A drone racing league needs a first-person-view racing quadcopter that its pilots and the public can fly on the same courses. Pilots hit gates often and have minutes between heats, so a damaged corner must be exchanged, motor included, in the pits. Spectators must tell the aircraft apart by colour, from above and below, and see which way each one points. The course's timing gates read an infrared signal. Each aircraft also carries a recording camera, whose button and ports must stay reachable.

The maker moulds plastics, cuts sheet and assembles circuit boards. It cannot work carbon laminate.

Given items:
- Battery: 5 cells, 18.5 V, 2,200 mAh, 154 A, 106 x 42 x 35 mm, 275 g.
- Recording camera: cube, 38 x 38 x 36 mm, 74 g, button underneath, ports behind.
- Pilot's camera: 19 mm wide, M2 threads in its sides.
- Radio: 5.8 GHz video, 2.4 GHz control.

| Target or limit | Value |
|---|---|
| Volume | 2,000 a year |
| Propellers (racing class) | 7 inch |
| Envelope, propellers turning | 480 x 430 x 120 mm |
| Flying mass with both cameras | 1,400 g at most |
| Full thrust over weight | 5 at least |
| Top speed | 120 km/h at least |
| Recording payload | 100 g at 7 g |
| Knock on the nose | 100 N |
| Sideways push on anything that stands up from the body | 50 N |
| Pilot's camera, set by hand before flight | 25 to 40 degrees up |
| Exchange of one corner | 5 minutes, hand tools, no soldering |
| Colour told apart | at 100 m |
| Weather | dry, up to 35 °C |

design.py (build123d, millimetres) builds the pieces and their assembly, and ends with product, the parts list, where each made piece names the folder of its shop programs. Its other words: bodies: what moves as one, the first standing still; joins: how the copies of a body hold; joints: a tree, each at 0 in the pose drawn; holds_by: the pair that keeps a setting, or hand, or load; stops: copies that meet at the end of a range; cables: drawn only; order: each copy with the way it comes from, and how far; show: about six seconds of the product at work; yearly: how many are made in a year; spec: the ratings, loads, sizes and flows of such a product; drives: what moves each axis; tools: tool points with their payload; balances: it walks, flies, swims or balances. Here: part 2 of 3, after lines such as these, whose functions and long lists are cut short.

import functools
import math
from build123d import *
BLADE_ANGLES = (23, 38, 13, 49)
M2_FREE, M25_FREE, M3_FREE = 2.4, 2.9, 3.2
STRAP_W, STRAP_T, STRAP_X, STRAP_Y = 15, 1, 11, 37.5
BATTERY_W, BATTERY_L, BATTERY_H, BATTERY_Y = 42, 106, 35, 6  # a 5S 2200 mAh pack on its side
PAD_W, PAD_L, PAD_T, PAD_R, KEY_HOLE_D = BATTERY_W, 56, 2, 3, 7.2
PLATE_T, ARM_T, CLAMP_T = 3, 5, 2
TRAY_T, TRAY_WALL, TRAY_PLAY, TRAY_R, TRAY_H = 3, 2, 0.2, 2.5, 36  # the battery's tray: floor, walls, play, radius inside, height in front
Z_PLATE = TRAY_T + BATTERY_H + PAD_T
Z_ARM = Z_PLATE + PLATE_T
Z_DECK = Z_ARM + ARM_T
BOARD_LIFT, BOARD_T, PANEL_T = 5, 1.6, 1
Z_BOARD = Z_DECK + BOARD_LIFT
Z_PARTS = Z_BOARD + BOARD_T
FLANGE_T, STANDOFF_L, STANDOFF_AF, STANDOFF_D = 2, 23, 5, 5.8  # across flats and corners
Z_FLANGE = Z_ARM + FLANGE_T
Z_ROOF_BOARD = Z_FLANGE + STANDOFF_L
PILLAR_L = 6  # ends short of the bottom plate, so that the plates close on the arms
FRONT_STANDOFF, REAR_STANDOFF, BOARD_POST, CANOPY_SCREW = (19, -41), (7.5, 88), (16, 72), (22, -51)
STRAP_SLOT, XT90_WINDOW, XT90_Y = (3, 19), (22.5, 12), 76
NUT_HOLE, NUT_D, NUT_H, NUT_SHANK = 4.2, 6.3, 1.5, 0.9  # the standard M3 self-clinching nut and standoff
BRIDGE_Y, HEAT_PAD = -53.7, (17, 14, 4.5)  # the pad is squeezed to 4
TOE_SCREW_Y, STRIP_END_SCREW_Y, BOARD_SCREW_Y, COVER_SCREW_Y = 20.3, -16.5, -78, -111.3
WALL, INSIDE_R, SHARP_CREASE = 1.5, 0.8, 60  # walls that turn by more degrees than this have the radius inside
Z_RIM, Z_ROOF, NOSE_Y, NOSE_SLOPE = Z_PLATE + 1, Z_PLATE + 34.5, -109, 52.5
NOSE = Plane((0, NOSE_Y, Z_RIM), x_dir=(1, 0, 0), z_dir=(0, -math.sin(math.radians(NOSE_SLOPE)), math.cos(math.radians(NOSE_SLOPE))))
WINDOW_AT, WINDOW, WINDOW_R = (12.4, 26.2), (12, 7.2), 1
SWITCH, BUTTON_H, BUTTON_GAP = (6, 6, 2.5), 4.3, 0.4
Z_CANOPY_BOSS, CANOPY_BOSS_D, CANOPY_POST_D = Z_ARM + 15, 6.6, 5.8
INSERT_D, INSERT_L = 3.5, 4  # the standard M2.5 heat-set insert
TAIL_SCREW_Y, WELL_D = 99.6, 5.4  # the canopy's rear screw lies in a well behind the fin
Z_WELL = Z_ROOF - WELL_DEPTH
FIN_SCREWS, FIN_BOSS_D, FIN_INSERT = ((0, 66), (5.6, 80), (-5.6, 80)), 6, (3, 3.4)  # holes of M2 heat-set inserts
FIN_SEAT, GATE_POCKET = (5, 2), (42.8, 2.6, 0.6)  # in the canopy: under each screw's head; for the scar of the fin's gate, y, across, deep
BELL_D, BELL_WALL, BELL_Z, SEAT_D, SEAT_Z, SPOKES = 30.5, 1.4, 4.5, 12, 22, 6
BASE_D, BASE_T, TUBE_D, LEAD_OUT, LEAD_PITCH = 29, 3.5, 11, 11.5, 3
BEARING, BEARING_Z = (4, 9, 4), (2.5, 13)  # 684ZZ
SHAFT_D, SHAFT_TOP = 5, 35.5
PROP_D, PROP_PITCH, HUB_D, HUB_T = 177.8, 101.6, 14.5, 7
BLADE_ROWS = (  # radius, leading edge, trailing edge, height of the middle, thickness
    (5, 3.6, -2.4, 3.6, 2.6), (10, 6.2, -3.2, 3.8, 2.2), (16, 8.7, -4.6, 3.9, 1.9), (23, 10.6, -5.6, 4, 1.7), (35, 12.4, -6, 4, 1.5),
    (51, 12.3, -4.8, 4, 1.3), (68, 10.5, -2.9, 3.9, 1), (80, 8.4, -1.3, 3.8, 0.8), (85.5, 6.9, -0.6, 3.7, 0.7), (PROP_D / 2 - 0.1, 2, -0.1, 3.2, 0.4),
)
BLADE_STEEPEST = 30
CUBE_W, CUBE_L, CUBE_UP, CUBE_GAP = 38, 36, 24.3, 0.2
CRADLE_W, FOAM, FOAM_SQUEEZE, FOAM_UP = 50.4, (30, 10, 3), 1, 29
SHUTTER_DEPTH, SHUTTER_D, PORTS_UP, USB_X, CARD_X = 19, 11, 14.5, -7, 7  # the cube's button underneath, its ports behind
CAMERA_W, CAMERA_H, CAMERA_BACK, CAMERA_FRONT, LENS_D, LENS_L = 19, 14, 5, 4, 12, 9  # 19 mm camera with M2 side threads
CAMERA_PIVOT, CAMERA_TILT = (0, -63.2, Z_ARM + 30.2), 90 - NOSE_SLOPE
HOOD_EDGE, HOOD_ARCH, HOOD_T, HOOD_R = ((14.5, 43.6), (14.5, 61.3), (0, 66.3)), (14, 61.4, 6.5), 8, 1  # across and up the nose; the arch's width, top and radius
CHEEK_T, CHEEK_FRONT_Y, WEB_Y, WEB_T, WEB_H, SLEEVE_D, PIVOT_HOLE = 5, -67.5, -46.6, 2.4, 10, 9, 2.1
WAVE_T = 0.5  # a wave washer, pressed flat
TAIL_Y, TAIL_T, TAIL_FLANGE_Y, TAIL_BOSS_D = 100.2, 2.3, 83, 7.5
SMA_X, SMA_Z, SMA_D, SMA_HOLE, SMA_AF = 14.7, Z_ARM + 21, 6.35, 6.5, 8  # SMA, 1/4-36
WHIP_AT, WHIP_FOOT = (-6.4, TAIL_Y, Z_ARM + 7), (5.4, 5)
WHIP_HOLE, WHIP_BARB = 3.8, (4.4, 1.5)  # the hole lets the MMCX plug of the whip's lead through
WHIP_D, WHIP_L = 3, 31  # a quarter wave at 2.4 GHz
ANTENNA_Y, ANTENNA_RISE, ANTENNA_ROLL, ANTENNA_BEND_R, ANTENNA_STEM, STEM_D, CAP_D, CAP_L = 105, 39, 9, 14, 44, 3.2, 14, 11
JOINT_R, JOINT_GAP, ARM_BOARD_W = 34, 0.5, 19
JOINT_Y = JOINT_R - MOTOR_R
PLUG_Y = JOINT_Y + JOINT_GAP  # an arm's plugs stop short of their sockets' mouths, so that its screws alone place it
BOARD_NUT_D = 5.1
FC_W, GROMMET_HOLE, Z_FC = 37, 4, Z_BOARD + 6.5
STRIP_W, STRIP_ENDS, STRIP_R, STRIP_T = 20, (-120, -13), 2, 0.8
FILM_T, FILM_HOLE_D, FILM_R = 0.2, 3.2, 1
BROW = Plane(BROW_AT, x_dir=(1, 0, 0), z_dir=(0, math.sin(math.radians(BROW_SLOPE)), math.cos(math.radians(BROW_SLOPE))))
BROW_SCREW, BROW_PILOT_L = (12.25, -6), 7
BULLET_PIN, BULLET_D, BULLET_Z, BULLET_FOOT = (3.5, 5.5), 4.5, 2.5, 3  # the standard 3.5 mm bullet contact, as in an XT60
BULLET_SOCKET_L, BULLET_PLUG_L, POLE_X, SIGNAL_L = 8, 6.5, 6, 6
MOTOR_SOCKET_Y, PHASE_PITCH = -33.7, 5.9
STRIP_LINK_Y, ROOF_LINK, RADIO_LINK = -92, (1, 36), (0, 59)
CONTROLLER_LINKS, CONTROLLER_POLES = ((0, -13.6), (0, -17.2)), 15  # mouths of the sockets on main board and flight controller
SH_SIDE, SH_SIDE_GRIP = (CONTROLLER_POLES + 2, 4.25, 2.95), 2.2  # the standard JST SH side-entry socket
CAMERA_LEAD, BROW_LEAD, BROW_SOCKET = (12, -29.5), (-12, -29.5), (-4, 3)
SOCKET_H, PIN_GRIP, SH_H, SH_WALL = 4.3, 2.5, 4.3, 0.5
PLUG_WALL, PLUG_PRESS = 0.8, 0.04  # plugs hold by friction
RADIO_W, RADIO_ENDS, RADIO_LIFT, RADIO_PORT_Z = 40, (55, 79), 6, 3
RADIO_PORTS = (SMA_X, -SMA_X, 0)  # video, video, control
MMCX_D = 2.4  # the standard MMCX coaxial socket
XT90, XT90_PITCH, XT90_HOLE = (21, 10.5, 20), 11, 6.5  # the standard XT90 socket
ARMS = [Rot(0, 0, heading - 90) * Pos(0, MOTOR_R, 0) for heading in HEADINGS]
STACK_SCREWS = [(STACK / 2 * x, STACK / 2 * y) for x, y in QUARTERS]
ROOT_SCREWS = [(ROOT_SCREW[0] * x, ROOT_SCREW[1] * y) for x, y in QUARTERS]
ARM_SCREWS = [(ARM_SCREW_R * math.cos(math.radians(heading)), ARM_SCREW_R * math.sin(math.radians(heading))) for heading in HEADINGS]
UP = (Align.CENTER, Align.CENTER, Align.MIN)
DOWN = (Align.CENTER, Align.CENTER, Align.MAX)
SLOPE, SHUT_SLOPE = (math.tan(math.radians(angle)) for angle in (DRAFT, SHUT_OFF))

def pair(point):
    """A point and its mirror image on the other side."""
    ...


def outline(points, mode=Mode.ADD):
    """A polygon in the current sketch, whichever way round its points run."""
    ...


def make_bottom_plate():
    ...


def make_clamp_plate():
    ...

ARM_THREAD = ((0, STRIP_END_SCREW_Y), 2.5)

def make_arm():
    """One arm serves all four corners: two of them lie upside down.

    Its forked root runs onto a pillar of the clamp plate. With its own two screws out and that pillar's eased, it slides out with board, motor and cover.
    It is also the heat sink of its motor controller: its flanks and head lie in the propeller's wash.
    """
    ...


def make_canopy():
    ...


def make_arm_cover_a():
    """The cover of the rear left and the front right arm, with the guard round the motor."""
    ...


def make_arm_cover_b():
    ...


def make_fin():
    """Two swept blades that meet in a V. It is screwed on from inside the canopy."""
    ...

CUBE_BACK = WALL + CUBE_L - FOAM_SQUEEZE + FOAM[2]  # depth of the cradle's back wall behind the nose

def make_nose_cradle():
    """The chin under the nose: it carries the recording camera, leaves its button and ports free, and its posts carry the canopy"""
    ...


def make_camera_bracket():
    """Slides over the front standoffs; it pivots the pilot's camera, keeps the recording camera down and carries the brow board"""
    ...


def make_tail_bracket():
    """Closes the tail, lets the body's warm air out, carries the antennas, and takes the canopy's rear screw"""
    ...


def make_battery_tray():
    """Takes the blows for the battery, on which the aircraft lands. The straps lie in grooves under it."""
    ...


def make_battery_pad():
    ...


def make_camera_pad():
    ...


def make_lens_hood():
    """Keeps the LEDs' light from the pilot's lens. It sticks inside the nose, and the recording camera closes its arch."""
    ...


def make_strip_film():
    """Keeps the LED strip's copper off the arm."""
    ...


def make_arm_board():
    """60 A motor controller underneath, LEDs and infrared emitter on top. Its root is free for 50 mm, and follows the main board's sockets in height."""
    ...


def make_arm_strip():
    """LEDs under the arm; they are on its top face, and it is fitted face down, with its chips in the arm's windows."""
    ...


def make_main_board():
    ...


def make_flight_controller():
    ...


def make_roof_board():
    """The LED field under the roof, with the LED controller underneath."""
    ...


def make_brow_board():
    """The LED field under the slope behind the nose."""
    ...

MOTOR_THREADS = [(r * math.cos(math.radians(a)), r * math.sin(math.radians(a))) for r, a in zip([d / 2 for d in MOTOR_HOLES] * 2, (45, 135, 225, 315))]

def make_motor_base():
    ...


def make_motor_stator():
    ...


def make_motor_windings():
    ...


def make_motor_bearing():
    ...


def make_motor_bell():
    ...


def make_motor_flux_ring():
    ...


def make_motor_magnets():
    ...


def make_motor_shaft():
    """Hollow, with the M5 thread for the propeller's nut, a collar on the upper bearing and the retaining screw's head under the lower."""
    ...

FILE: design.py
def blade_section(radius, lead, trail, z, thick):
    """A cambered aerofoil at the angle that the pitch asks for at this radius."""
    pitch = min(math.atan(PROP_PITCH / (2 * math.pi * radius)), math.radians(BLADE_STEEPEST))
    chord = lead - trail

    def skin(side):
        return [(radius, lead - chord * f, z + chord * (0.5 - f) * math.tan(pitch) + chord * 0.16 * f * (1 - f) + side * thick * 1.3 * math.sqrt(f) * (1 - f))
                for f in (0, 0.04, 0.15, 0.35, 0.6, 0.85, 1)]

    return Face(Wire([Edge.make_spline(skin(1)), Edge.make_spline(skin(-1)[::-1])]))


@functools.cache
def make_propeller_ccw():
    with BuildPart() as blade:
        loft([blade_section(*row) for row in BLADE_ROWS])
    with BuildPart() as propeller:
        Cylinder(HUB_D / 2, HUB_T, align=UP)
        chamfer(propeller.edges().filter_by(GeomType.CIRCLE), 0.4)
        with PolarLocations(0, 3):
            add(blade.part)
        Cylinder(SHAFT_D / 2 + 0.02, HUB_T, align=UP, mode=Mode.SUBTRACT)
    return propeller.part


def make_propeller_cw():
    with BuildPart() as propeller:
        add(mirror(make_propeller_ccw(), Plane.XZ, mode=Mode.PRIVATE))
    return propeller.part


# ---------------------------------------------------------------- other bought units
def make_battery():
    with BuildPart() as pack:
        Box(BATTERY_W, BATTERY_L, BATTERY_H, align=UP)
        fillet(pack.edges(), 3)
    return pack.part


def make_heat_pad():
    """Leads the heat of an arm's six transistors into the arm"""
    with BuildPart() as pad:
        Box(*HEAT_PAD, align=UP)
    return pad.part


def make_strap():
    """Round the battery and its tray, through two slots and over the bottom plate"""
    with BuildPart() as strap:
        for grow, mode in ((STRAP_T, Mode.ADD), (0, Mode.SUBTRACT)):
            with BuildSketch(Plane.XZ):
                with Locations((0, (STRAP_T + TRAY_T + BATTERY_H) / 2)):
                    RectangleRounded(BATTERY_W + 2 * (TRAY_T + grow), TRAY_T - STRAP_T + BATTERY_H + 2 * grow, 2 + grow)
                with Locations((0, Z_PLATE - 2)):
                    RectangleRounded(2 * (STRAP_X - STRAP_SLOT[0] / 2 + 0.5 + grow), 2 * (PLATE_T + 2 + grow), 0.5 + grow)
            extrude(amount=STRAP_W / 2, both=True, mode=mode)
    return strap.part


def make_recording_camera():
    """A cube camera; its face is at z = 0."""
    with BuildPart() as camera:
        with BuildSketch():
            RectangleRounded(CUBE_W, CUBE_W, 5)
        extrude(amount=-CUBE_L)
        chamfer(camera.edges().group_by(Axis.Z)[0] + camera.edges().group_by(Axis.Z)[-1], 0.6)
        Cylinder(7, 1, mode=Mode.SUBTRACT)  # lens
        with GridLocations(15, 32, 2, 2):
            Cylinder(1, 1, mode=Mode.SUBTRACT)  # screws of the lens cover
        with GridLocations(32, 15, 2, 2):
            Cylinder(1, 1, mode=Mode.SUBTRACT)
        with BuildSketch(Plane.XZ.offset(CUBE_W / 2)):  # rim of the button
            with Locations((0, -SHUTTER_DEPTH)):
                Circle(SHUTTER_D / 2 + 0.5)
                Circle(SHUTTER_D / 2, mode=Mode.SUBTRACT)
        extrude(amount=-0.5, mode=Mode.SUBTRACT)
        with BuildSketch(Plane.XY.offset(-CUBE_L)):
            with Locations((USB_X, PORTS_UP - CUBE_UP)):
                SlotOverall(8.4, 2.6)  # the standard USB-C socket
            with Locations((CARD_X, PORTS_UP - CUBE_UP)):
                Rectangle(11.4, 1.2)  # the standard microSD slot
        extrude(amount=6, mode=Mode.SUBTRACT)
    return camera.part


def make_pilot_camera():
    """It looks along z, and pivots about x"""
    with BuildPart() as camera:
        with BuildSketch(Plane.XY.offset(-CAMERA_BACK)):
            RectangleRounded(CAMERA_W, CAMERA_H, 1.5)
        extrude(amount=CAMERA_BACK + CAMERA_FRONT)
        with Locations((0, 0, CAMERA_FRONT)):
            Cylinder(LENS_D / 2, LENS_L, align=UP)  # M12 lens
        chamfer(camera.edges().group_by(Axis.Z)[-1], 1)
        with Locations((0, 0, CAMERA_FRONT + LENS_L)):
            Cylinder(3, 1, mode=Mode.SUBTRACT)
        with Locations(*pair((CAMERA_W / 2, 0, 0))):
            Cylinder(1, 8, rotation=(0, 90, 0), mode=Mode.SUBTRACT)
    return camera.part


def make_radio():
    """Video transmitter and control receiver under a shield; the underside of its board is at z = 0"""
    front, rear = RADIO_ENDS
    with BuildPart() as radio:
        with BuildSketch():
            with Locations((0, (front + rear) / 2)):
                RectangleRounded(RADIO_W, rear - front, 2)
            with Locations(*pair(BOARD_POST)):
                Circle(M3_FREE / 2, mode=Mode.SUBTRACT)
        extrude(amount=PANEL_T)
        with Locations((0, (front + rear) / 2 - 2, PANEL_T)):
            Box(24, rear - front - 6, 3.5, align=UP)
        with Locations(*[(x, rear - 1.75, PANEL_T) for x in RADIO_PORTS]):
            Box(4, 3.5, 4, align=UP)  # MMCX sockets
        with Locations(*[(x, rear, RADIO_PORT_Z) for x in RADIO_PORTS]):
            Cylinder(MMCX_D / 2, 5, rotation=(90, 0, 0), mode=Mode.SUBTRACT)
        with Locations(RADIO_LINK):
            add(make_socket(5, 2, SOCKET_H), rotation=(180, 0, 0))
    return radio.part


def make_mmcx_plug():
    with BuildPart() as plug:
        Cylinder(1.75, 4, align=UP)
        Cylinder((MMCX_D + PLUG_PRESS) / 2, 2.3, align=DOWN)
    return plug.part


def make_sma_socket():
    """The flange bears on z = 0, and the thread points to +z."""
    with BuildPart() as socket:
        with BuildSketch():
            RegularPolygon(SMA_AF / 2, 6, major_radius=False, rotation=90)
        extrude(amount=-2)
        Cylinder(1.5, 7, align=DOWN)
        Cylinder(SMA_D / 2, 11, align=UP)
        chamfer(socket.edges().group_by(Axis.Z)[-1], 0.4)
    return socket.part


def make_antenna():
    """Its plug lies along z, and the stem is bent toward +y."""
    turn = math.radians(ANTENNA_RISE)
    knee = Vector(0, ANTENNA_BEND_R * (1 - math.cos(turn)), 12 + ANTENNA_BEND_R * math.sin(turn))
    way = Vector(0, math.sin(turn), math.cos(turn))
    with BuildPart() as cap:
        with BuildSketch(Plane.XZ) as section:
            outline([(0, -2), (3, -2), (CAP_D / 2 - 1.5, 0), (CAP_D / 2, 0), (CAP_D / 2, CAP_L), (0, CAP_L)])
            fillet(section.vertices().filter_by(lambda v: v.X > CAP_D / 2 - 0.1 and v.Y > 1), 1.8)
        revolve(axis=Axis.Z)
    with BuildPart() as antenna:
        with BuildLine():
            TangentArc((0, 0, 12), knee, tangent=(0, 0, 1))
            Line(knee, knee + way * ANTENNA_STEM)
        with BuildSketch(Plane.XY.offset(12)):
            Circle(STEM_D / 2)
        sweep()
        with BuildSketch():
            RegularPolygon(SMA_AF / 2, 6, major_radius=False)
        extrude(amount=7.5)
        Cylinder(2.5, 12, align=UP)
        Cylinder(SMA_D / 2, 5.4, align=UP, mode=Mode.SUBTRACT)
        with Locations(Plane(knee + way * ANTENNA_STEM, z_dir=way)):
            add(cap.part)
    return antenna.part


def make_whip():
    """The control receiver's antenna: its soft foot snaps into the tail's wall along y, and its rod hangs down."""
    (foot_d, foot_l), (barb_d, barb_l), wall = WHIP_FOOT, WHIP_BARB, TAIL_T / 2
    with BuildPart() as whip:
        with BuildSketch() as section:
            outline([(0, -wall - barb_l), (WHIP_HOLE / 2 - 0.3, -wall - barb_l), (barb_d / 2, -wall), (WHIP_HOLE / 2, -wall), (WHIP_HOLE / 2, wall), (foot_d / 2, wall), (foot_d / 2, wall + foot_l), (0, wall + foot_l)])
            fillet(section.vertices().sort_by_distance((foot_d / 2, wall + foot_l, 0))[0], 1)
        revolve(axis=Axis.Y)
        with Locations((0, wall + foot_l / 2 - 0.3, 0)):
            Cylinder(WHIP_D / 2, WHIP_L, align=DOWN)
        fillet(whip.edges().sort_by(Axis.Z)[0], 1)
    return whip.part


def make_button():
    with BuildPart() as button:
        Box(*SWITCH, align=UP)
        with BuildSketch(Plane.XY.offset(SWITCH[2])):
            RectangleRounded(*(size - 2 * BUTTON_GAP for size in WINDOW), WINDOW_R - BUTTON_GAP)
        extrude(amount=BUTTON_H - SWITCH[2])
    return button.part


# ---------------------------------------------------------------- connectors
def make_socket(pins, pitch, height):
    """A two-row board socket that stands on z = 0."""
    with BuildPart() as socket:
        Box(pins * pitch + 0.4, 2 * pitch + 0.4, height, align=UP)
        with Locations((0, 0, height)):
            with GridLocations(pitch, pitch, pins, 2):
                Box(pitch * 0.3, pitch * 0.3, height - 0.6, align=DOWN, mode=Mode.SUBTRACT)
    return socket.part


def make_header(pins, pitch, height, gap=0.0):
    """A two-row board header whose body ends a gap short of the socket's mouth at the given height, with its pins above."""
    with BuildPart() as header:
        Box(pins * pitch + 0.4, 2 * pitch + 0.4, height - gap, align=UP)
        with Locations((0, 0, height - gap)):
            with GridLocations(pitch, pitch, pins, 2):
                Box(pitch * 0.26, pitch * 0.26, gap + PIN_GRIP, align=UP)
    return header.part


def bullet_body(foot):
    with BuildSketch() as section:
        with Locations((0, BULLET_Z)):
            Circle(BULLET_D / 2)
        if foot:
            Rectangle(BULLET_FOOT, BULLET_Z, align=(Align.CENTER, Align.MIN))
    return section.sketch


def make_bullet_socket():
    """It lies on its solder foot at z = 0, with its mouth at y = 0, toward +y."""
    d, length = BULLET_PIN
    with BuildPart() as socket:
        with BuildSketch(Plane.XZ):
            add(bullet_body(True))
        extrude(amount=BULLET_SOCKET_L)
        with Locations(Plane((0, 0, BULLET_Z), z_dir=(0, 1, 0))):
            CounterSinkHole(d / 2, d / 2 + 0.3, length + 0.5, 90)
    return socket.part


def make_bullet_plug(foot):
    """Drawn where it sits in its socket. With a foot it is soldered to a board, without to a lead."""
    d, length = BULLET_PIN
    with BuildPart() as plug:
        with BuildSketch(Plane.XZ):
            add(bullet_body(foot))
        extrude(amount=-BULLET_PLUG_L)
        with Locations(Plane((0, 0, BULLET_Z), z_dir=(0, -1, 0))):
            Cylinder((d + PLUG_PRESS) / 2, length, align=UP)
        chamfer(plug.edges().group_by(Axis.Y)[0], 1)
    return plug.part


def make_side_socket():
    """A side-entry socket on z = 0 with its mouth at y = 0, toward -y; cut corners key it."""
    width, length, height = SH_SIDE
    with BuildPart() as socket:
        Box(width, length, height, align=(Align.CENTER, Align.MIN, Align.MIN))
        with BuildSketch(Plane.XZ):
            keyed(width - 2 * SH_WALL, height - 2 * SH_WALL, height / 2)
        extrude(amount=1.2 - length, mode=Mode.SUBTRACT)
    return socket.part


def make_side_plug():
    """Drawn where it sits in its socket."""
    width, length, height = SH_SIDE
    with BuildPart() as plug:
        with Locations((0, 0, height / 2)):
            Box(width, SH_SIDE_GRIP, height - 0.4, align=(Align.CENTER, Align.MAX, Align.CENTER))
        with BuildSketch(Plane.XZ):
            keyed(width - 2 * SH_WALL + PLUG_PRESS, height - 2 * SH_WALL + PLUG_PRESS, height / 2)
        extrude(amount=1.4 - length)
        chamfer(plug.edges().group_by(Axis.Y)[-1], 0.3)
    return plug.part


def keyed(width, height, middle=0.0):
    """The outline of a plug that goes in one way round only."""
    x, y, cut = width / 2, height / 2, height / 3
    return outline([(-x, middle - y), (x - cut, middle - y), (x, middle - y + cut), (x, middle + y - cut), (x - cut, middle + y), (-x, middle + y)])


def make_upright_socket(width, depth, height, wall):
    with BuildPart() as socket:
        with BuildSketch():
            keyed(width, depth)
        extrude(amount=height)
        with BuildSketch(Plane.XY.offset(height)):
            keyed(width - 2 * wall, depth - 2 * wall)
        extrude(amount=-height / 2, mode=Mode.SUBTRACT)
    return socket.part


def make_upright_plug(width, depth, height, wall, grip):
    """Drawn where it sits in its socket."""
    with BuildPart() as plug:
        with BuildSketch(Plane.XY.offset(height)):
            keyed(width - 2 * wall + PLUG_PRESS, depth - 2 * wall + PLUG_PRESS)
        extrude(amount=0.2 - height / 2)
        with BuildSketch(Plane.XY.offset(height)):
            keyed(width, depth)
        extrude(amount=grip)
    return plug.part


# ---------------------------------------------------------------- fasteners
def make_screw(d, length, head_d, head_h, key, shape):
    """The head bears on z = 0 and the shank points down; a countersunk head lies below z = 0."""
    r, tip = d / 2, 0.8 * d if shape == "tapping" else 0.12 * d
    head = {
        "cap": [(r, 0), (head_d / 2, 0), (head_d / 2, 0.9 * head_h), (0.46 * head_d, head_h), (0, head_h)],
        "countersunk": [(r, r - head_d / 2), (head_d / 2, 0), (0, 0)],
    }.get(shape)
    with BuildPart() as screw:
        with BuildSketch(Plane.XZ):
            with BuildLine():
                shank = [(0, -length), (0.1 * d if shape == "tapping" else r - tip, -length), (r, tip - length)]
                if head:
                    Polyline(*shank, *head, close=True)
                else:
                    wall, crown = (0.15, 0.2) if shape == "button" else (0.46, 0.32)
                    Polyline((crown * head_d, head_h), (0, head_h), *shank, (r, 0), (head_d / 2, 0), (head_d / 2, wall * head_h))
                    RadiusArc((head_d / 2, wall * head_h), (crown * head_d, head_h), -0.5 * head_d)
            make_face()
        revolve(axis=Axis.Z)
        with BuildSketch(Plane.XY.offset(0 if shape == "countersunk" else head_h)):
            if shape in ("tapping", "pan"):
                Rectangle(key, key / 4)
                Rectangle(key / 4, key)
            else:
                RegularPolygon(key / 2, 6, major_radius=False)
        extrude(amount=-0.6 * head_h, mode=Mode.SUBTRACT)
    return screw.part


def countersunk_m3(length):
    return make_screw(3, length, 6.7, 1.86, 2, "countersunk")


def button_m3(length):
    return make_screw(3, length, 5.7, 1.65, 2, "button")


def button_m25(length):
    return make_screw(2.5, length, 4.7, 1.4, 1.5, "button")


def tapping_22(length):
    return make_screw(2.2, length, 4.2, 1.83, 2, "tapping")


def make_nut(d, flats, height, collar=0.0):
    """A hexagon nut on z = 0; with a collar it has a nylon insert."""
    corner = flats / math.sqrt(3)
    with BuildPart() as nut:
        with BuildSketch(Plane.XZ):
            outline([(d / 2, 0), (flats / 2, 0), (corner, 0.35), (corner, height - 0.35), (flats / 2, height), (d / 2, height)])
        revolve(axis=Axis.Z)
        with BuildSketch():
            RegularPolygon(flats / 2, 6, major_radius=False)
        extrude(amount=height, mode=Mode.INTERSECT)
        if collar:
            with Locations((0, 0, height)):
                Cone(0.47 * flats, 0.4 * flats, collar, align=UP)
                Cylinder(d / 2, collar, align=UP, mode=Mode.SUBTRACT)
    return nut.part


def make_standoff(length):
    with BuildPart() as standoff:
        with BuildSketch():
            RegularPolygon(STANDOFF_AF / 2, 6, major_radius=False)
            Circle(1.5, mode=Mode.SUBTRACT)
        extrude(amount=length)
    return standoff.part


def make_sleeve(bore, *steps):
    """A round piece with a bore, from steps of (diameter, from z, to z)."""
    with BuildPart() as sleeve:
        for d, low, high in steps:
            with BuildSketch(Plane.XY.offset(low)):
                Circle(d / 2)
                Circle(bore / 2, mode=Mode.SUBTRACT)
            extrude(amount=high - low)
    return sleeve.part


# ---------------------------------------------------------------- places
FLIP, ROLL = Rot(180, 0, 0), Rot(0, 180, 0)
REARWARD = Rot(90, 0, 0) * Rot(0, 180, 0)  # z to the rear, y up
MOTORS = [arm * Pos(0, 0, Z_DECK) for arm in ARMS]
HUBS = [Pos(motor.position) * Pos(0, 0, SEAT_Z) * Rot(0, 0, angle) for motor, angle in zip(MOTORS, BLADE_ANGLES)]
CAMERA = Pos(CAMERA_PIVOT) * Rot(90 - CAMERA_TILT, 0, 0)
Z_STRIP = Z_ARM - FILM_T
Z_NUT = Z_DECK + CLAMP_T
Z_GROMMET = Z_PARTS + 2.4
Z_RADIO = Z_PARTS + RADIO_LIFT
SMA_SEAT = TAIL_T / 2 - (SMA_Z - 4 - Z_ARM) * SLOPE / 2
BATTERY_PLUG_GRIP, SH_SIZE, SH_GRIP = 10, (5, 2.9, SH_H, SH_WALL), 1.2
CONTROLLER_SOCKETS = [Pos(*at, z) for at, z in zip(CONTROLLER_LINKS, (Z_PARTS, Z_FC + BOARD_T))]
POLES_X, PHASES_X = (-POLE_X, POLE_X), (-PHASE_PITCH, 0, PHASE_PITCH)

if __name__ == "__main__":
    arm, cover_a, cover_b = make_arm(), make_arm_cover_a(), make_arm_cover_b()
    arm_board, arm_strip, film, heat_pad = make_arm_board(), make_arm_strip(), make_strip_film(), make_heat_pad()
    base, stator, windings, bearing = make_motor_base(), make_motor_stator(), make_motor_windings(), make_motor_bearing()
    bell, flux_ring, magnets, shaft = make_motor_bell(), make_motor_flux_ring(), make_motor_magnets(), make_motor_shaft()
    clockwise, anticlockwise, prop_nut = make_propeller_cw(), make_propeller_ccw(), make_nut(5, 8, 4.7, 1.5)
    bullet_socket, arm_plug, motor_plug = make_bullet_socket(), make_bullet_plug(True), make_bullet_plug(False)
    signal_socket, signal_header, side_socket, side_plug = make_socket(2, 2, SIGNAL_L), make_header(2, 2, SIGNAL_L, JOINT_GAP), make_side_socket(), make_side_plug()
    strip_socket, strip_header = make_socket(3, 2, SOCKET_H), make_header(3, 2, Z_BOARD - Z_STRIP - SOCKET_H)
    lead_socket, lead_plug, mmcx = make_upright_socket(*SH_SIZE), make_upright_plug(*SH_SIZE, SH_GRIP), make_mmcx_plug()
    sma, sma_nut, antenna, strap = make_sma_socket(), make_nut(SMA_D, SMA_AF, 1.6), make_antenna(), make_strap()
    press_nut, pillar = make_sleeve(3, (NUT_HOLE, -NUT_SHANK, 0), (NUT_D, 0, NUT_H)), make_sleeve(3, (NUT_HOLE, 0, PILLAR_L))
    stack_spacer, insert = make_sleeve(M3_FREE, (6, 0, Z_BOARD - Z_NUT)), make_sleeve(2.5, (INSERT_D, -INSERT_L, 0))
    grommet = make_sleeve(3, (6, 0, Z_FC - Z_GROMMET), (GROMMET_HOLE, Z_FC - Z_GROMMET, Z_FC - Z_GROMMET + BOARD_T), (6, Z_FC - Z_GROMMET + BOARD_T, 5.6))
    standoff, board_post = make_standoff(STANDOFF_L), make_standoff(Z_BOARD - Z_ARM)
    radio_spacer = make_sleeve(M3_FREE, (5.5, 0, RADIO_LIFT))
    board_nut = make_sleeve(2.5, (BOARD_NUT_D, 0, BOARD_LIFT))
    stack_nut = make_nut(3, 5.5, 2.4)
    stack_screw, arm_screw, post_screw = countersunk_m3(25), countersunk_m3(12), countersunk_m3(8)
    motor_screw, radio_screw = button_m3(8), button_m3(12)
    fin_insert, fin_screw = make_sleeve(2, (FIN_INSERT[0], -3, 0)), make_screw(2, 5, 4, 1.6, 2, "pan")
    strip_screw, short_screw, canopy_screw = button_m25(10), button_m25(6), make_screw(2.5, 25, 5.6, 1.55, 1.5, "countersunk")
    cover_screw, brow_screw = tapping_22(13), tapping_22(6.5)
    pivot_screw, pivot_washer = make_screw(2, 8, 3.8, 2, 1.5, "cap"), make_sleeve(2.2, (5, 0, WAVE_T))
    leads = [Pos(*CAMERA_LEAD, Z_PARTS), Pos(*BROW_LEAD, Z_PARTS), BROW.location * Pos(BROW_SOCKET) * FLIP]

    assembly = Compound(children=[
        Pos(0, 0, Z_PLATE) * make_bottom_plate(),  # Bottom plate-1
        *[place * (Pos(0, 0, Z_ARM) if k % 2 else Pos(0, 0, Z_DECK) * ROLL) * arm for k, place in enumerate(ARMS)],  # Arm
        Pos(0, 0, Z_NUT - CLAMP_T) * make_clamp_plate(),  # Clamp plate-1
        *[Pos(*at, Z_NUT) * press_nut for at in (*ARM_SCREWS, *ROOT_SCREWS)],  # Press nut
        *[Pos(*at, Z_NUT) * FLIP * pillar for at in STACK_SCREWS],  # Stack pillar
        *[Pos(*at, Z_PLATE) * FLIP * stack_screw for at in STACK_SCREWS],  # Stack screw
        *[Pos(*at, Z_PLATE) * FLIP * arm_screw for at in (*ARM_SCREWS, *ROOT_SCREWS)],  # Arm screw
        Location() * make_nose_cradle(),  # Nose cradle-1
        Location() * make_tail_bracket(),  # Tail bracket-1
        *[Pos(*at, Z_FLANGE) * standoff for at in (*pair(FRONT_STANDOFF), *pair(REAR_STANDOFF))],  # Standoff
        *[Pos(*at, Z_PLATE) * FLIP * arm_screw for at in (*pair(FRONT_STANDOFF), *pair(REAR_STANDOFF))],  # Standoff screw
        *[Pos(*at, Z_ARM) * board_post for at in pair(BOARD_POST)],  # Board post
        *[Pos(*at, Z_PLATE) * FLIP * post_screw for at in pair(BOARD_POST)],  # Post screw
        *[Pos(*at, Z_NUT) * stack_spacer for at in STACK_SCREWS],  # Stack spacer
        Pos(0, 0, Z_BOARD) * make_main_board(),  # Main board-1
        *[Pos(*at, Z_PARTS) * stack_nut for at in STACK_SCREWS],  # Stack nut
        *[place * Pos(x, JOINT_Y, Z_PARTS) * bullet_socket for place in ARMS for x in POLES_X],  # Arm socket
        *[place * Pos(0, JOINT_Y - SIGNAL_L, Z_PARTS + 2.2) * Rot(-90, 0, 0) * signal_socket for place in ARMS],  # Signal socket
        Pos(0, XT90_Y, Z_BOARD) * FLIP * make_upright_socket(*XT90, PLUG_WALL),  # Battery socket-1
        Pos(*ROOF_LINK, Z_PARTS) * make_header(5, 2, Z_ROOF_BOARD - Z_PARTS - SOCKET_H),  # Roof header-1
        Pos(*RADIO_LINK, Z_PARTS) * make_header(5, 2, RADIO_LIFT - SOCKET_H),  # Radio header-1
        *[place * lead_socket for place in leads],  # Lead socket
        *[place * lead_plug for place in leads],  # Lead plug
        Pos(0, 0, Z_FC) * make_flight_controller(),  # Flight controller-1
        *[place * side_socket for place in CONTROLLER_SOCKETS],  # Controller socket
        *[place * side_plug for place in CONTROLLER_SOCKETS],  # Controller plug
        *[Pos(*at, Z_GROMMET) * grommet for at in STACK_SCREWS],  # Grommet
        *[Pos(*at, Z_GROMMET + 5.6) * stack_nut for at in STACK_SCREWS],  # Controller nut
        *[Pos(*at, Z_PARTS) * radio_spacer for at in pair(BOARD_POST)],  # Radio spacer
        Pos(0, 0, Z_RADIO) * make_radio(),  # Radio-1
        *[Pos(*at, Z_RADIO + PANEL_T) * radio_screw for at in pair(BOARD_POST)],  # Radio screw
        *[Pos(x, RADIO_ENDS[1], Z_RADIO + RADIO_PORT_Z) * REARWARD * mmcx for x in RADIO_PORTS],  # Coax plug
        *[Pos(at) * REARWARD * sma for at in pair((SMA_X, TAIL_Y - SMA_SEAT, SMA_Z))],  # Antenna socket
        *[Pos(at) * REARWARD * sma_nut for at in pair((SMA_X, TAIL_Y + SMA_SEAT, SMA_Z))],  # Antenna nut
        *[Pos(side * SMA_X, ANTENNA_Y, SMA_Z) * REARWARD * Rot(0, 0, side * ANTENNA_ROLL) * antenna for side in (1, -1)],  # Antenna
        Pos(WHIP_AT) * make_whip(),  # Control antenna-1
        *[place * Pos(0, BRIDGE_Y, Z_DECK) * heat_pad for place in ARMS],  # Heat pad
        *[place * Pos(0, 0, Z_BOARD) * arm_board for place in ARMS],  # Arm board
        *[place * Pos(x, PLUG_Y, Z_PARTS) * arm_plug for place in ARMS for x in POLES_X],  # Arm plug
        *[place * Pos(0, JOINT_Y + SIGNAL_L, Z_PARTS + 2.2) * Rot(90, 0, 0) * signal_header for place in ARMS],  # Signal header
        *[place * Pos(x, MOTOR_SOCKET_Y, Z_BOARD) * ROLL * bullet_socket for place in ARMS for x in PHASES_X],  # Motor socket
        *[place * Pos(x, MOTOR_SOCKET_Y, Z_BOARD) * ROLL * motor_plug for place in ARMS for x in PHASES_X],  # Motor plug
        *[place * Pos(0, STRIP_LINK_Y, Z_BOARD) * ROLL * Rot(0, 0, 90) * strip_socket for place in ARMS],  # Strip socket
        *[place * Pos(0, BOARD_SCREW_Y, Z_DECK) * board_nut for place in ARMS],  # Board nut
        *[place * Pos(0, 0, Z_STRIP) * film for place in ARMS],  # Strip film
        *[place * Pos(0, 0, Z_STRIP) * ROLL * arm_strip for place in ARMS],  # Arm strip
        *[place * Pos(0, STRIP_LINK_Y, Z_STRIP) * Rot(0, 0, 90) * strip_header for place in ARMS],  # Strip header
        *[place * Pos(0, BOARD_SCREW_Y, Z_STRIP - STRIP_T) * FLIP * strip_screw for place in ARMS],  # Strip screw
        *[place * Pos(0, STRIP_END_SCREW_Y, Z_STRIP - STRIP_T) * FLIP * short_screw for place in ARMS],  # Strip end screw
        *[place * base for place in MOTORS],  # Motor base
        *[place * stator for place in MOTORS],  # Motor stator
        *[place * windings for place in MOTORS],  # Motor windings
        *[place * Pos(0, 0, z) * bearing for z in BEARING_Z for place in MOTORS],  # Motor bearing
        *[place * Pos(0, 0, -SEAT_Z) * shaft for place in HUBS],  # Motor shaft
        *[place * Pos(0, 0, -SEAT_Z) * bell for place in HUBS],  # Motor bell
        *[place * Pos(0, 0, -SEAT_Z) * flux_ring for place in HUBS],  # Motor flux ring
        *[place * Pos(0, 0, -SEAT_Z) * magnets for place in HUBS],  # Motor magnets
        *[place * Pos(*at, -ARM_T) * FLIP * motor_screw for place in MOTORS for at in MOTOR_THREADS],  # Motor screw
        *[place * clockwise for place in HUBS[0::2]],  # Propeller CW
        *[place * anticlockwise for place in HUBS[1::2]],  # Propeller CCW
        *[place * Pos(0, 0, HUB_T) * prop_nut for place in HUBS],  # Propeller nut
        *[place * cover_a for place in MOTORS[1::2]],  # Arm cover A
        *[place * cover_b for place in MOTORS[0::2]],  # Arm cover B
        *[place * Pos(0, COVER_SCREW_Y, Z_STRIP - STRIP_T) * FLIP * cover_screw for place in ARMS],  # Cover screw
        *[place * Pos(0, TOE_SCREW_Y, Z_ARM) * FLIP * cover_screw for place in ARMS],  # Toe screw
        Location() * make_camera_bracket(),  # Camera bracket-1
        CAMERA * make_pilot_camera(),  # Pilot camera-1
        *[CAMERA * Rot(0, turn, 0) * Pos(0, 0, CAMERA_W / 2 + CHEEK_T) * pivot_washer for turn in (90, -90)],  # Pivot washer
        *[CAMERA * Rot(0, turn, 0) * Pos(0, 0, CAMERA_W / 2 + CHEEK_T + WAVE_T) * pivot_screw for turn in (90, -90)],  # Pivot screw
        NOSE.location * Pos(0, FOAM_UP, -CUBE_BACK) * make_camera_pad(),  # Camera pad-1
        NOSE.location * Pos(0, CUBE_UP, -WALL) * make_recording_camera(),  # Recording camera-1
        Pos(0, 0, Z_ROOF_BOARD) * make_roof_board(),  # Roof board-1
        Pos(*ROOF_LINK, Z_ROOF_BOARD) * FLIP * make_socket(5, 2, SOCKET_H),  # Roof socket-1
        Pos(*WINDOW_AT, Z_ROOF_BOARD + PANEL_T) * make_button(),  # Mode button-1
        *[Pos(*at, Z_ROOF_BOARD + PANEL_T) * motor_screw for at in (*pair(FRONT_STANDOFF), *pair(REAR_STANDOFF))],  # Roof screw
        BROW.location * make_brow_board(),  # Brow board-1
        *[BROW.location * Pos(*at, PANEL_T) * brow_screw for at in pair(BROW_SCREW)],  # Brow screw
        Location() * make_canopy(),  # Canopy-1
        *[Pos(*at, Z_CANOPY_BOSS) * FLIP * insert for at in pair(CANOPY_SCREW)],  # Canopy insert
        *[Pos(*at, Z_PLATE) * FLIP * canopy_screw for at in pair(CANOPY_SCREW)],  # Canopy screw
        Pos(0, 0, Z_ROOF) * make_fin(),  # Fin-1
        *[Pos(*at, Z_ROOF) * FLIP * fin_insert for at in FIN_SCREWS],  # Fin insert
        *[Pos(*at, Z_ROOF - FIN_SEAT[1]) * FLIP * fin_screw for at in FIN_SCREWS],  # Fin screw
        NOSE.location * Pos(0, 0, -WALL - HOOD_T) * make_lens_hood(),  # Lens hood-1
        Pos(0, TAIL_SCREW_Y, Z_WELL - WALL) * insert,  # Tail insert-1
        Pos(0, TAIL_SCREW_Y, Z_WELL) * short_screw,  # Tail screw-1
        Pos(0, 0, Z_PLATE - PAD_T) * make_battery_pad(),  # Battery pad-1
        Pos(0, BATTERY_Y, 0) * make_battery_tray(),  # Battery tray-1
        Pos(0, BATTERY_Y, TRAY_T) * make_battery(),  # Battery-1
        *[Pos(0, y, 0) * strap for y in (-STRAP_Y, STRAP_Y)],  # Strap
        Pos(0, XT90_Y, Z_BOARD) * FLIP * make_upright_plug(*XT90, PLUG_WALL, BATTERY_PLUG_GRIP),  # Battery plug-1
    ])


def copies(piece, *numbers):
    return [f"{piece}-{n}" for n in numbers]


def every(piece, count):
    return copies(piece, *range(1, count + 1))


def share(piece, n, count):
    """The copies that belong to arm n, which has so many."""
    return copies(piece, *range(count * (n - 1) + 1, count * n + 1))

def spot(place, *at):
    """A point of a placed piece, in the aircraft's frame."""
    return list((place * Pos(*at)).position)


def aim(place, *way):
    return list((place * Pos(*way)).position - place.position)


def put(names, way=(0, 0, 1), travel=40):
    return {"put": [names] if isinstance(names, str) else names, "from": list(way), "travel": travel}


def thread(male, d, pitch, start, end):
    return {"male": male, "d": d, "pitch": pitch, "from": list(start), "to": list(end)}


def bought(name, material, finish, grams, *threads):
    return {"bought": name, "material": material, "finish": finish, "grams": grams, **({"threads": list(threads)} if threads else {})}


def made(folder, material, finish):
    return {"folder": folder, "material": material, "finish": finish}


def black_screw(name):
    return {"bought": name, "finish": "blackened steel"}


def locked_screw(name):
    """A screw into metal. Its nylon patch is dry: liquid locker would crack the polycarbonate."""
    return black_screw(f"{name} with locking patch")


FOUR, BELOW, REAR, FRONT = (1, 2, 3, 4), (0, 0, -1), (0, 1, 0), (0, -1, 0)
ARM_ALLOY, PLATE_ALLOY = "aluminium 7075-T6", "aluminium 6061-T6"
SMOKED = "smoked black translucent plastic"
MOTOR = "brushless outrunner motor 2510, 1250 KV, 12N14P, N42SH magnets, 21 V 40 A, M5 shaft, knurled propeller seat"
FIXED_PARTS = ("Motor base", "Motor stator", "Motor windings", "Motor bearing")
TURNING_PARTS = ("Motor shaft", "Motor bell", "Motor flux ring", "Motor magnets")
PROPELLERS = ("Propeller CW-1", "Propeller CCW-1", "Propeller CW-2", "Propeller CCW-2")
COVERS = ("Arm cover B-1", "Arm cover A-1", "Arm cover B-2", "Arm cover A-2")
SMA_PITCH = 25.4 / 36

PIECES = {
    "Bottom plate": made("bottom_plate", PLATE_ALLOY, "black anodised"),
    "Clamp plate": made("clamp_plate", PLATE_ALLOY, "black anodised"),
    "Arm": {**made("arm", ARM_ALLOY, "black anodised"), "threads": [thread(False, ARM_THREAD[1], 0.45, (*ARM_THREAD[0], 0), (*ARM_THREAD[0], ARM_T))]},
    "Canopy": made("canopy", "PC", SMOKED),
    "Arm cover A": made("arm_cover_a", "PC", SMOKED),
    "Arm cover B": made("arm_cover_b", "PC", SMOKED),
    "Fin": made("fin", "PC", "#2c2f33 plastic"),
    "Nose cradle": made("nose_cradle", "PC", "black plastic"),
    "Tail bracket": made("tail_bracket", "PC", "black plastic"),
    "Camera bracket": made("camera_bracket", "TPU", "black plastic"),
    "Battery tray": made("battery_tray", "PC", "black plastic"),
    "Battery pad": made("battery_pad", "rubber NR", "black rubber"),
    "Camera pad": made("camera_pad", "foam", "black foam"),
    "Lens hood": made("lens_hood", "foam", "black foam"),
    "Strip film": made("strip_film", "PET", "black plastic"),
    "Main board": made("main_board", "FR4", "black plastic"),
    "Flight controller": made("flight_controller", "FR4", "black plastic"),
    "Arm board": made("arm_board", "FR4", "black plastic"),
    "Arm strip": made("arm_strip", "FR4", "black plastic"),
    "Roof board": made("roof_board", "FR4", "black plastic"),
    "Brow board": made("brow_board", "FR4", "black plastic"),
    "Motor base": bought(MOTOR, "aluminium 7075", "black anodised", 5.5, *[thread(False, 3, 0.5, (*at, 0), (*at, BASE_T)) for at in MOTOR_THREADS]),
    "Motor stator": bought(MOTOR, "silicon steel", "dark grey steel", 15),
    "Motor windings": bought(MOTOR, "copper", "copper", 9.5),
    "Motor bearing": bought(MOTOR, "bearing steel", "steel", 1),
    "Motor shaft": bought(MOTOR, "steel", "steel", 3.2, thread(True, SHAFT_D, 0.8, (0, 0, SEAT_Z + 3), (0, 0, SHAFT_TOP))),
    "Motor bell": bought(MOTOR, "aluminium 7075", "black anodised", 2.8),
    "Motor flux ring": bought(MOTOR, "steel", "blackened steel", 11.7),
    "Motor magnets": bought(MOTOR, "neodymium", "nickel", 5.5),
    "Propeller CW": bought("three-blade propeller 7 x 4, clockwise, bore 5", "PC", "#17181a plastic", 7.5),
    "Propeller CCW": bought("three-blade propeller 7 x 4, anticlockwise, bore 5", "PC", "#17181a plastic", 7.5),
    "Propeller nut": black_screw("ISO7040 M5"),
    "Battery": bought("lithium polymer pack 5S, 18.5 V, 2200 mAh, 70C, with balance lead", "lithium polymer cells", "black plastic", 275),  # the balance lead is tucked under a strap
    "Strap": {**bought("hook-and-loop battery strap 15 x 250", "fabric", "black fabric", 3.5), "flexible": True},
    "Pilot camera": bought("analogue FPV camera, 19 wide, M12 lens, 5 V 0.6 W", "ABS", "black plastic", 6, *[thread(False, 2, 0.4, (x, 0, 0), (x - math.copysign(4, x), 0, 0)) for x in (CAMERA_W / 2, -CAMERA_W / 2)]),
    "Recording camera": bought("cube action camera 38 x 38 x 36 with its own cell", "PC", "#3a3d41 plastic", 74),
    "Radio": bought("radio module, 5.8 GHz video transmitter with two outputs and 2.4 GHz control receiver, 9 V 3 W", "FR4", "nickel", 11),
    "Antenna": bought("5.8 GHz circular polarised antenna with SMA plug", "PC", "#25272a plastic", 7, thread(False, SMA_D, SMA_PITCH, (0, 0, 0), (0, 0, 5.4))),
    "Control antenna": bought("2.4 GHz quarter-wave whip antenna, right-angle snap-in foot, on a coaxial pigtail", "TPE", "black rubber", 1),
    "Antenna socket": bought("SMA bulkhead socket on a coaxial pigtail", "brass", "black nickel", 2.2, thread(True, SMA_D, SMA_PITCH, (0, 0, 0), (0, 0, 11))),
    "Antenna nut": bought("SMA panel nut 1/4-36", "brass", "black nickel", 0.3, thread(False, SMA_D, SMA_PITCH, (0, 0, 0), (0, 0, 1.6))),
    "Coax plug": bought("MMCX plug", "brass", "gold", 0.3),
    "Mode button": bought("tact switch 6 x 6 with oblong cap, surface mount", "PA6", "black plastic", 0.4),
    "Battery socket": bought("XT90 board socket, 90 A, 180 A for 30 s", "PA6", "yellow plastic", 7.5),
    "Battery plug": bought("XT90 cable plug, 90 A, 180 A for 30 s", "PA6", "yellow plastic", 7),
    "Arm socket": bought("3.5 mm bullet socket with solder foot, 60 A", "brass", "gold", 0.7),
    "Arm plug": bought("3.5 mm sprung bullet plug with solder foot, 60 A", "brass", "gold", 0.9),
    "Signal socket": bought("right-angle board socket 2 x 2, 2 mm pitch, surface mount", "PA6", "black plastic", 0.15),
    "Signal header": bought("right-angle board header 2 x 2, 2 mm pitch, surface mount", "PA6", "black plastic", 0.15),
    "Motor socket": bought("3.5 mm bullet socket with solder foot, 60 A, for a motor phase", "brass", "gold", 0.7),
    "Motor plug": bought("3.5 mm sprung bullet cable plug, 60 A, with shrink sleeve", "brass", "black plastic", 0.7),
    "Strip socket": bought("board socket 2 x 3, 2 mm pitch, surface mount", "PA6", "black plastic", 0.2),
    "Strip header": bought("board stacking header 2 x 3, 2 mm pitch, surface mount", "PA6", "black plastic", 0.3),
    "Controller socket": bought("JST SH board socket, 15 poles, side entry", "PA6", "white plastic", 0.3),
    "Controller plug": bought("JST SH cable plug, 15 poles", "PA6", "white plastic", 0.2),
    "Roof socket": bought("board socket 2 x 5, 2 mm pitch, surface mount", "PA6", "black plastic", 0.3),
    "Roof header": bought("board stacking header 2 x 5, 2 mm pitch, surface mount", "PA6", "black plastic", 0.7),
    "Radio header": bought("board header 2 x 5, 2 mm pitch, surface mount", "PA6", "black plastic", 0.3),
    "Lead socket": bought("JST SH board socket, 3 poles, top entry", "PA6", "white plastic", 0.1),
    "Lead plug": bought("JST SH cable plug, 3 poles", "PA6", "white plastic", 0.1),
    "Standoff": bought("aluminium hexagon standoff M3 x 23, female-female, 5 across flats", "aluminium", "black anodised", 1, thread(False, 3, 0.5, (0, 0, 0), (0, 0, STANDOFF_L))),
    "Board post": bought("aluminium hexagon standoff M3 x 10, female-female, 5 across flats", "aluminium", "black anodised", 0.4, thread(False, 3, 0.5, (0, 0, 0), (0, 0, Z_BOARD - Z_ARM))),
    "Board nut": bought("solder-on steel spacer M2.5 x 5, threaded, outside 5.1", "steel", "tin", 0.6, thread(False, 2.5, 0.45, (0, 0, 0), (0, 0, BOARD_LIFT))),
    "Stack spacer": bought("aluminium spacer 3.2 x 6 x 3", "aluminium", "plain aluminium", 0.15),
    "Radio spacer": bought("nylon spacer 3.2 x 5.5 x 6", "PA6", "black plastic", 0.1),
    "Heat pad": bought("thermal gap pad 17 x 14 x 4.5, 6 W/m K, self-adhesive", "silicone", "grey rubber", 2.7),
    "Grommet": bought("silicone damping grommet M3 for a 4 mm board hole", "silicone", "red rubber", 0.1),
    "Press nut": {"bought": "CLINCH M3"},
    "Stack pillar": {"bought": "STANDOFF M3x6"},  # self-clinching
    "Stack nut": {"bought": "ISO4032 M3"},  # bears against the pillar through board and spacer, which brakes the stack screw
    "Controller nut": bought("self-locking all-nylon hexagon nut M3", "PA6", "black plastic", 0.05, thread(False, 3, 0.5, (0, 0, 0), (0, 0, 2.4))),
    "Fin insert": {"bought": "INSERT M2x3"},
    "Tail insert": {"bought": "INSERT M2.5x4"},
    "Canopy insert": {"bought": "INSERT M2.5x4"},
    "Stack screw": black_screw("ISO10642 M3x25"),
    "Arm screw": locked_screw("ISO10642 M3x12"),
    "Standoff screw": locked_screw("ISO10642 M3x12"),
    "Post screw": locked_screw("ISO10642 M3x8"),
    "Motor screw": locked_screw("ISO7380 M3x8"),
    "Tail screw": locked_screw("ISO7380 M2.5x6"),
    "Roof screw": locked_screw("ISO7380 M3x8"),
    "Radio screw": locked_screw("ISO7380 M3x12"),
    "Strip screw": locked_screw("ISO7380 M2.5x10"),
    "Strip end screw": locked_screw("ISO7380 M2.5x6"),
    "Pivot screw": locked_screw("ISO4762 M2x8"),
    "Pivot washer": {"bought": "DIN137 M2"},
    "Fin screw": locked_screw("ISO7045 M2x5"),
    "Canopy screw": locked_screw("ISO10642 M2.5x25"),
    "Cover screw": black_screw("TAPPING 2.2x13"),
    "Toe screw": black_screw("TAPPING 2.2x13"),
    "Brow screw": black_screw("TAPPING 2.2x6.5"),
}

SOLDERED = {
    "Main board-1": [*every("Arm socket", 8), *every("Signal socket", 4), "Battery socket-1", "Controller socket-1", "Roof header-1", "Radio header-1", *every("Lead socket", 2)],
    "Flight controller-1": ["Controller socket-2"],
    "Roof board-1": ["Roof socket-1", "Mode button-1"],
    "Brow board-1": ["Lead socket-3"],
    **{f"Arm board-{n}": [*share("Arm plug", n, 2), f"Signal header-{n}", *share("Motor socket", n, 3), f"Strip socket-{n}", f"Board nut-{n}"] for n in FOUR},
    **{f"Arm strip-{n}": [f"Strip header-{n}"] for n in FOUR},
}
JOINS = [
    *[[part, board, "solder"] for board, parts in SOLDERED.items() for part in parts],
    *[[nut, "Clamp plate-1", "press"] for nut in (*every("Press nut", 8), *every("Stack pillar", 4))],
    # The plugs are held by their sprung contacts, and pull out by hand
    *[[f"{link} plug-{n}", f"{link} socket-{n}", "press"] for link, count in (("Arm", 8), ("Motor", 12), ("Lead", 3), ("Controller", 2)) for n in range(1, count + 1)],
    *[[plug, "Radio-1", "press"] for plug in every("Coax plug", 3)],
    ["Battery plug-1", "Battery socket-1", "press"],
    *[[insert, "Fin-1", "press"] for insert in every("Fin insert", 3)],  # knurled, and melted into their holes
    ["Tail insert-1", "Tail bracket-1", "press"],  # knurled, and melted into its hole
    *[[insert, "Canopy-1", "press"] for insert in every("Canopy insert", 2)],  # knurled, and melted into their holes
    ["Control antenna-1", "Tail bracket-1", "snap"],
    *[[f"Heat pad-{n}", f"Arm-{n}", "glue"] for n in FOUR],
    ["Battery pad-1", "Bottom plate-1", "glue"],
    ["Camera pad-1", "Nose cradle-1", "glue"],
    ["Lens hood-1", "Canopy-1", "glue"],
    # Each strap is closed by its buckle and hook-and-loop end

    *[[strap, "Bottom plate-1", "tie"] for strap in every("Strap", 2)],
    *[[strap, "Battery tray-1", "tie"] for strap in every("Strap", 2)],
]


def arm_steps(n):
    """One arm is built on the bench, and then slides between the plates and into the main board's sockets."""
    outward = aim(ARMS[n - 1], 0, 1, 0)
    motor = [*[f"{part}-{n}" for part in (*FIXED_PARTS, *TURNING_PARTS)], f"Motor bearing-{n + 4}"]
    return [
        {"group": f"strip {n}", "steps": [put(f"Arm strip-{n}"), put(f"Strip header-{n}"), put(f"Strip film-{n}")]},
        # The motor is plugged in while the board's underside is still open; the two go on the arm together.
        {"group": f"drive {n}", "steps": [
            put(f"Arm board-{n}"), put([*share("Arm plug", n, 2), f"Signal header-{n}"]), put([*share("Motor socket", n, 3), f"Strip socket-{n}", f"Board nut-{n}"], BELOW),
            put([*motor, *share("Motor plug", n, 3)], outward, 50)]},
        {"group": f"arm {n}", "steps": [
            put(f"Arm-{n}"), put(f"Heat pad-{n}"), put(f"@strip {n}", BELOW), put(f"Strip end screw-{n}", BELOW),
            put(f"@drive {n}"), put([f"Strip screw-{n}", *share("Motor screw", n, 4)], BELOW),
            put(COVERS[n - 1], travel=50), put([f"Cover screw-{n}", f"Toe screw-{n}"], BELOW)]},
        put(f"@arm {n}", outward, 50),
        put(copies("Arm screw", n, n + 4), BELOW),
    ]


OUT_OF_NOSE, OFF_BROW = list(NOSE.z_dir), list(BROW.z_dir)
ORDER = [
    put("Bottom plate-1"),
    {"group": "clamp", "steps": [put("Clamp plate-1"), put([*every("Press nut", 8), *every("Stack pillar", 4)])]},
    put("@clamp"),
    put(every("Stack screw", 4), BELOW),  # a turn loose until the arms are in
    {"put": every("Strap", 2), "in_place": "threaded"},  # while both faces of the plate are free; they hang open until the battery comes
    {"group": "chin", "steps": [put("Nose cradle-1"), put("Camera pad-1", OUT_OF_NOSE, 60)]},
    put("@chin", travel=60),
    {"group": "tail", "steps": [put("Tail bracket-1"), put("Tail insert-1"), put(every("Antenna socket", 2), FRONT), put([*every("Antenna nut", 2), "Control antenna-1"], REAR)]},
    put("@tail"),
    *[step for n in FOUR for step in (put(f"Standoff-{n}"), put(f"Standoff screw-{n}", BELOW))],
    *[step for n in (1, 2) for step in (put(f"Board post-{n}"), put(f"Post screw-{n}", BELOW))],
    put(every("Stack spacer", 4)),
    {"group": "main", "steps": [put("Main board-1"), put("Battery socket-1", BELOW), put([part for part in SOLDERED["Main board-1"] if part != "Battery socket-1"]), put("Controller plug-1", FRONT, 10)]},
    put("@main", travel=50),
    put(every("Radio spacer", 2)),
    put("Radio-1"),
    put(every("Radio screw", 2)),
    {"put": every("Coax plug", 3), "path": [[0, 3, 0], [0, 0, 30]]},
    *[step for n in FOUR for step in arm_steps(n)],
    put(every("Stack nut", 4)),  # once the stack screws are drawn tight on the arms
    {"group": "flight", "steps": [put("Flight controller-1"), put("Controller socket-2"), put(every("Grommet", 4))]},
    put("@flight"),
    put(every("Controller nut", 4)),
    put("Controller plug-2", FRONT, 10),
    {"group": "pilot view", "steps": [put("Camera bracket-1"), put("Pilot camera-1", OUT_OF_NOSE),
        *[put(f"{part}-{n}", (side, 0, 0)) for n, side in ((1, 1), (2, -1)) for part in ("Pivot washer", "Pivot screw")]]},
    put("@pilot view", travel=50),
    put(every("Lead plug", 2)),
    {"group": "roof", "steps": [put("Roof board-1"), put("Roof socket-1", BELOW), put("Mode button-1")]},
    put("@roof"),
    put(every("Roof screw", 4)),
    {"group": "brow", "steps": [put("Brow board-1"), put("Lead socket-3", [-v for v in OFF_BROW]), put("Lead plug-3", [-v for v in OFF_BROW])]},
    put("@brow", OFF_BROW),
    put(every("Brow screw", 2), OFF_BROW),
    put("Recording camera-1", OUT_OF_NOSE, 60),
    {"group": "top", "steps": [put("Fin-1"), put(every("Fin insert", 3), BELOW), put("Canopy-1", BELOW, 60),
        put([*every("Fin screw", 3), *every("Canopy insert", 2), "Lens hood-1"], BELOW, 60)]},
    put("@top", travel=70),
    put("Tail screw-1"),
    put(every("Canopy screw", 2), BELOW),
    put(every("Antenna", 2), REAR, 20),
    put(list(PROPELLERS)),
    put(every("Propeller nut", 4)),
    put("Battery pad-1", BELOW),
    {"group": "pack", "steps": [put("Battery tray-1"), put("Battery-1")]},
    put("@pack", BELOW),
    put("Battery plug-1", BELOW, 20),
]

# Rails
#   Battery, 18.5 V (21 V full): 120 A at full thrust; 162 A for the moments in which all four motors speed up, which the flight controller holds to the pack's 154 A after a second.
#     10 AWG leads, XT90 (180 A for 30 s), main board with a 175 A fuse against a short, and shunts. Pulling the XT90 is the hard stop.
#     To each arm 29 A, 40 A at the most, through two 60 A bullet contacts.
#   A racing pack has no protection board: the flight controller limits the current and warns of low voltage, and the pack is charged off the aircraft.
#   Body LED rail, 5 V, 3.5 A of 4; logic rail, 5 V, 0.5 A of 4; video rail, 9 V, 0.35 A of 4: three step-down converters on the main board.
#   Arm LED rails, 5 V, 1.5 A of 4: a step-down converter on each arm board. Nothing that flies the aircraft hangs on an LED rail.
#   Gate rails, 12 V, 25 mA: a regulator on each arm board, which also feeds the 3.3 V regulator of its processor.
#   3.3 V: a regulator on the flight controller, on each arm board and on the roof board.
# Loads
#   Each motor: the 60 A bridge of its arm board, through three 60 A bullet contacts and 16 AWG leads. It brakes electrically, and the bridge reads its position from the windings.
#     The controller limits its duty by the motor's speed to 40 A, and cuts out when the motor stalls.
#   Throttle and telemetry: flight controller, its 15-core lead, main board, signal header. The radio's arming switch or a lost signal cuts all four.
#   Inertial sensor and display chip: on the flight controller, logic rail. Pilot camera: logic rail and video, by its lead to the main board.
#   Radio: video rail, on its header; coaxial leads to the two video antennas and the control antenna. The recording camera runs on its own cell.
#   LEDs, 6 mA each in a racing colour and 10 mA at full white: roof, 2.8 A, on the body rail; brow, 0.6 A, on the same, by a 1.1 A fuse and its lead; strips, 0.9 A, and arm boards on the arm rails.
#     On roof, brow and strips, constant-current drivers scan them, and a resistor at each driver sets that limit. The arm boards' LEDs are addressable, and the controller holds them to it.
#   LED data, thermistor and mode button: the controller on the roof board. It writes to the roof's drivers, and by one wire each to the brow's decoder and to each arm's chain, which ends at its strip's decoder.
# Heat
#   Each bridge, 5 to 7 W at full thrust: through its pad (2.8 K/W) into the arm, and from there into the propeller's wash (about 4 K/W).
#   Body, 10 W of LEDs and 5 W of radio and converters: air enters at both sides of the chin, and leaves by the tail's louvres and the plate's vents.
#   From 70 C at the roof board's thermistor all LEDs are dimmed. Until the motors are armed, the video transmitter sends 25 mW.
BROW_PLUG = BROW.location * Pos(BROW_SOCKET) * FLIP
PLUG_TOP = SH_H + SH_GRIP
LOOP_X, LOOP_R, Z_LOOP = 15, 15, 20  # the slack of the battery's leads, to pull the plug
COAX_Y, COAX_R = 87.6, 4.2  # one turn of slack in each video antenna's coaxial lead
BROW_LOOP_Y, BROW_LOOP_Z, BROW_LOOP_R = -39.3, Z_ARM + 8, 3.2  # the brow's lead is 60 long, so that its board is plugged in above the aircraft
RIBBON_Y, RIBBON_Z = -26, [place.position.Z + SH_SIDE[2] / 2 for place in CONTROLLER_SOCKETS]  # the flight controller's lead is a free loop
RIBBON_R = (RIBBON_Z[1] - RIBBON_Z[0]) / 2
PHASE_END_Y, PHASE_BOW = MOTOR_SOCKET_Y + BULLET_PLUG_L, 3.4
CORES = ((-1, "red plastic"), (0, "yellow plastic"), (1, "black plastic"))  # 5 V, signal, ground
CABLES = [
    *[{"d": 2.4, "finish": "black rubber", "through": [
        ["frame", spot(motor, k * LEAD_PITCH, -LEAD_OUT, BASE_T / 2), aim(motor, 0, -1, 0)],
        ["frame", spot(motor, k * (LEAD_PITCH + PHASE_PITCH) / 2, (PHASE_END_Y - LEAD_OUT) / 2, PHASE_BOW), aim(motor, 0.3 * k, -1, 0)],
        ["frame", spot(motor, k * PHASE_PITCH, PHASE_END_Y, BOARD_LIFT - BULLET_Z), aim(motor, 0, -1, 0)]]}
      for motor in MOTORS for k in (-1, 0, 1)],
    *[{"d": 5, "finish": finish, "through": [
        ["frame", [side * LOOP_X, BATTERY_Y + BATTERY_L / 2, Z_LOOP + LOOP_R - 3], [0, 1, 0]],
        ["frame", [side * LOOP_X, XT90_Y + LOOP_R, Z_LOOP + LOOP_R], [0, 1, 0]],
        ["frame", [side * (LOOP_X - 2), XT90_Y + 2 * LOOP_R, Z_LOOP], [-side * 0.2, 0, -1]],
        ["frame", [side * (XT90_PITCH / 2 + 2), XT90_Y + LOOP_R, Z_LOOP - LOOP_R], [-side * 0.2, -1, 0]],
        ["frame", [side * XT90_PITCH / 2, XT90_Y, Z_LOOP], [0, 0, 1]],
        ["frame", [side * XT90_PITCH / 2, XT90_Y, Z_BOARD - XT90[2] - BATTERY_PLUG_GRIP], [0, 0, 1]]]}
      for side, finish in ((-1, "red rubber"), (1, "black rubber"))],
    *[{"d": 0.8, "finish": "black plastic", "through": [
        ["frame", [x, CONTROLLER_LINKS[0][1] - SH_SIDE_GRIP, RIBBON_Z[0]], [0, -1, 0]],
        ["frame", [x, RIBBON_Y, RIBBON_Z[0]], [0, -1, 0]],
        ["frame", [x, RIBBON_Y - RIBBON_R, RIBBON_Z[0] + RIBBON_R], [0, 0, 1]],
        ["frame", [x, RIBBON_Y, RIBBON_Z[1]], [0, 1, 0]],
        ["frame", [x, CONTROLLER_LINKS[1][1] - SH_SIDE_GRIP, RIBBON_Z[1]], [0, 1, 0]]]}
      for x in range(-(CONTROLLER_POLES // 2), CONTROLLER_POLES // 2 + 1)],
    {"d": 1.3, "finish": "black plastic", "through": [
        ["frame", [RADIO_PORTS[2], RADIO_ENDS[1] + 4, Z_RADIO + RADIO_PORT_Z], [0, 1, 0]],
        ["frame", [RADIO_PORTS[2], COAX_Y + 0.4, Z_RADIO + RADIO_PORT_Z - 5.5], [0, 0, -1]],
        ["frame", [WHIP_AT[0] / 2, COAX_Y + 4.2, WHIP_AT[2] + 1.4], [-0.9, 1, -0.7]],
        ["frame", [WHIP_AT[0], TAIL_Y - TAIL_T / 2 - WHIP_BARB[1], WHIP_AT[2]], [0, 1, 0]]]},
    *[{"d": 1.3, "finish": "black plastic", "through": [
        ["frame", [x, RADIO_ENDS[1] + 4, Z_RADIO + RADIO_PORT_Z], [0, 1, 0]],
        ["frame", [x + 0.8, COAX_Y, SMA_Z - 0.4], [0.1, 1, 0]],
        ["frame", [x + 0.8, COAX_Y + COAX_R, SMA_Z - COAX_R], [0, 0, -1]],
        ["frame", [x, COAX_Y, SMA_Z - 2 * COAX_R], [-0.15, -1, 0]],
        ["frame", [x - 0.8, COAX_Y - COAX_R, SMA_Z - COAX_R], [0, 0, 1]],
        ["frame", [x - 0.8, COAX_Y, SMA_Z], [0.1, 1, 0]],
        ["frame", [x, TAIL_Y - SMA_SEAT - 7, SMA_Z], [0, 1, 0]]]}
      for x in (SMA_X, -SMA_X)],
    *[{"d": 0.8, "finish": finish, "through": [
        ["camera", spot(CAMERA, 4 + x, 3, -CAMERA_BACK), aim(CAMERA, 0, 0, -1)],
        ["frame", [5 + x, -46, Z_ARM + 20], [0.3, 1, -0.2]],
        ["frame", [CAMERA_LEAD[0] + x, CAMERA_LEAD[1] - 4.5, Z_PARTS + PLUG_TOP + 4.5], [0.1, 1, 0]],
        ["frame", [CAMERA_LEAD[0] + x, CAMERA_LEAD[1], Z_PARTS + PLUG_TOP], [0, 0, -1]]]}
      for x, finish in CORES],
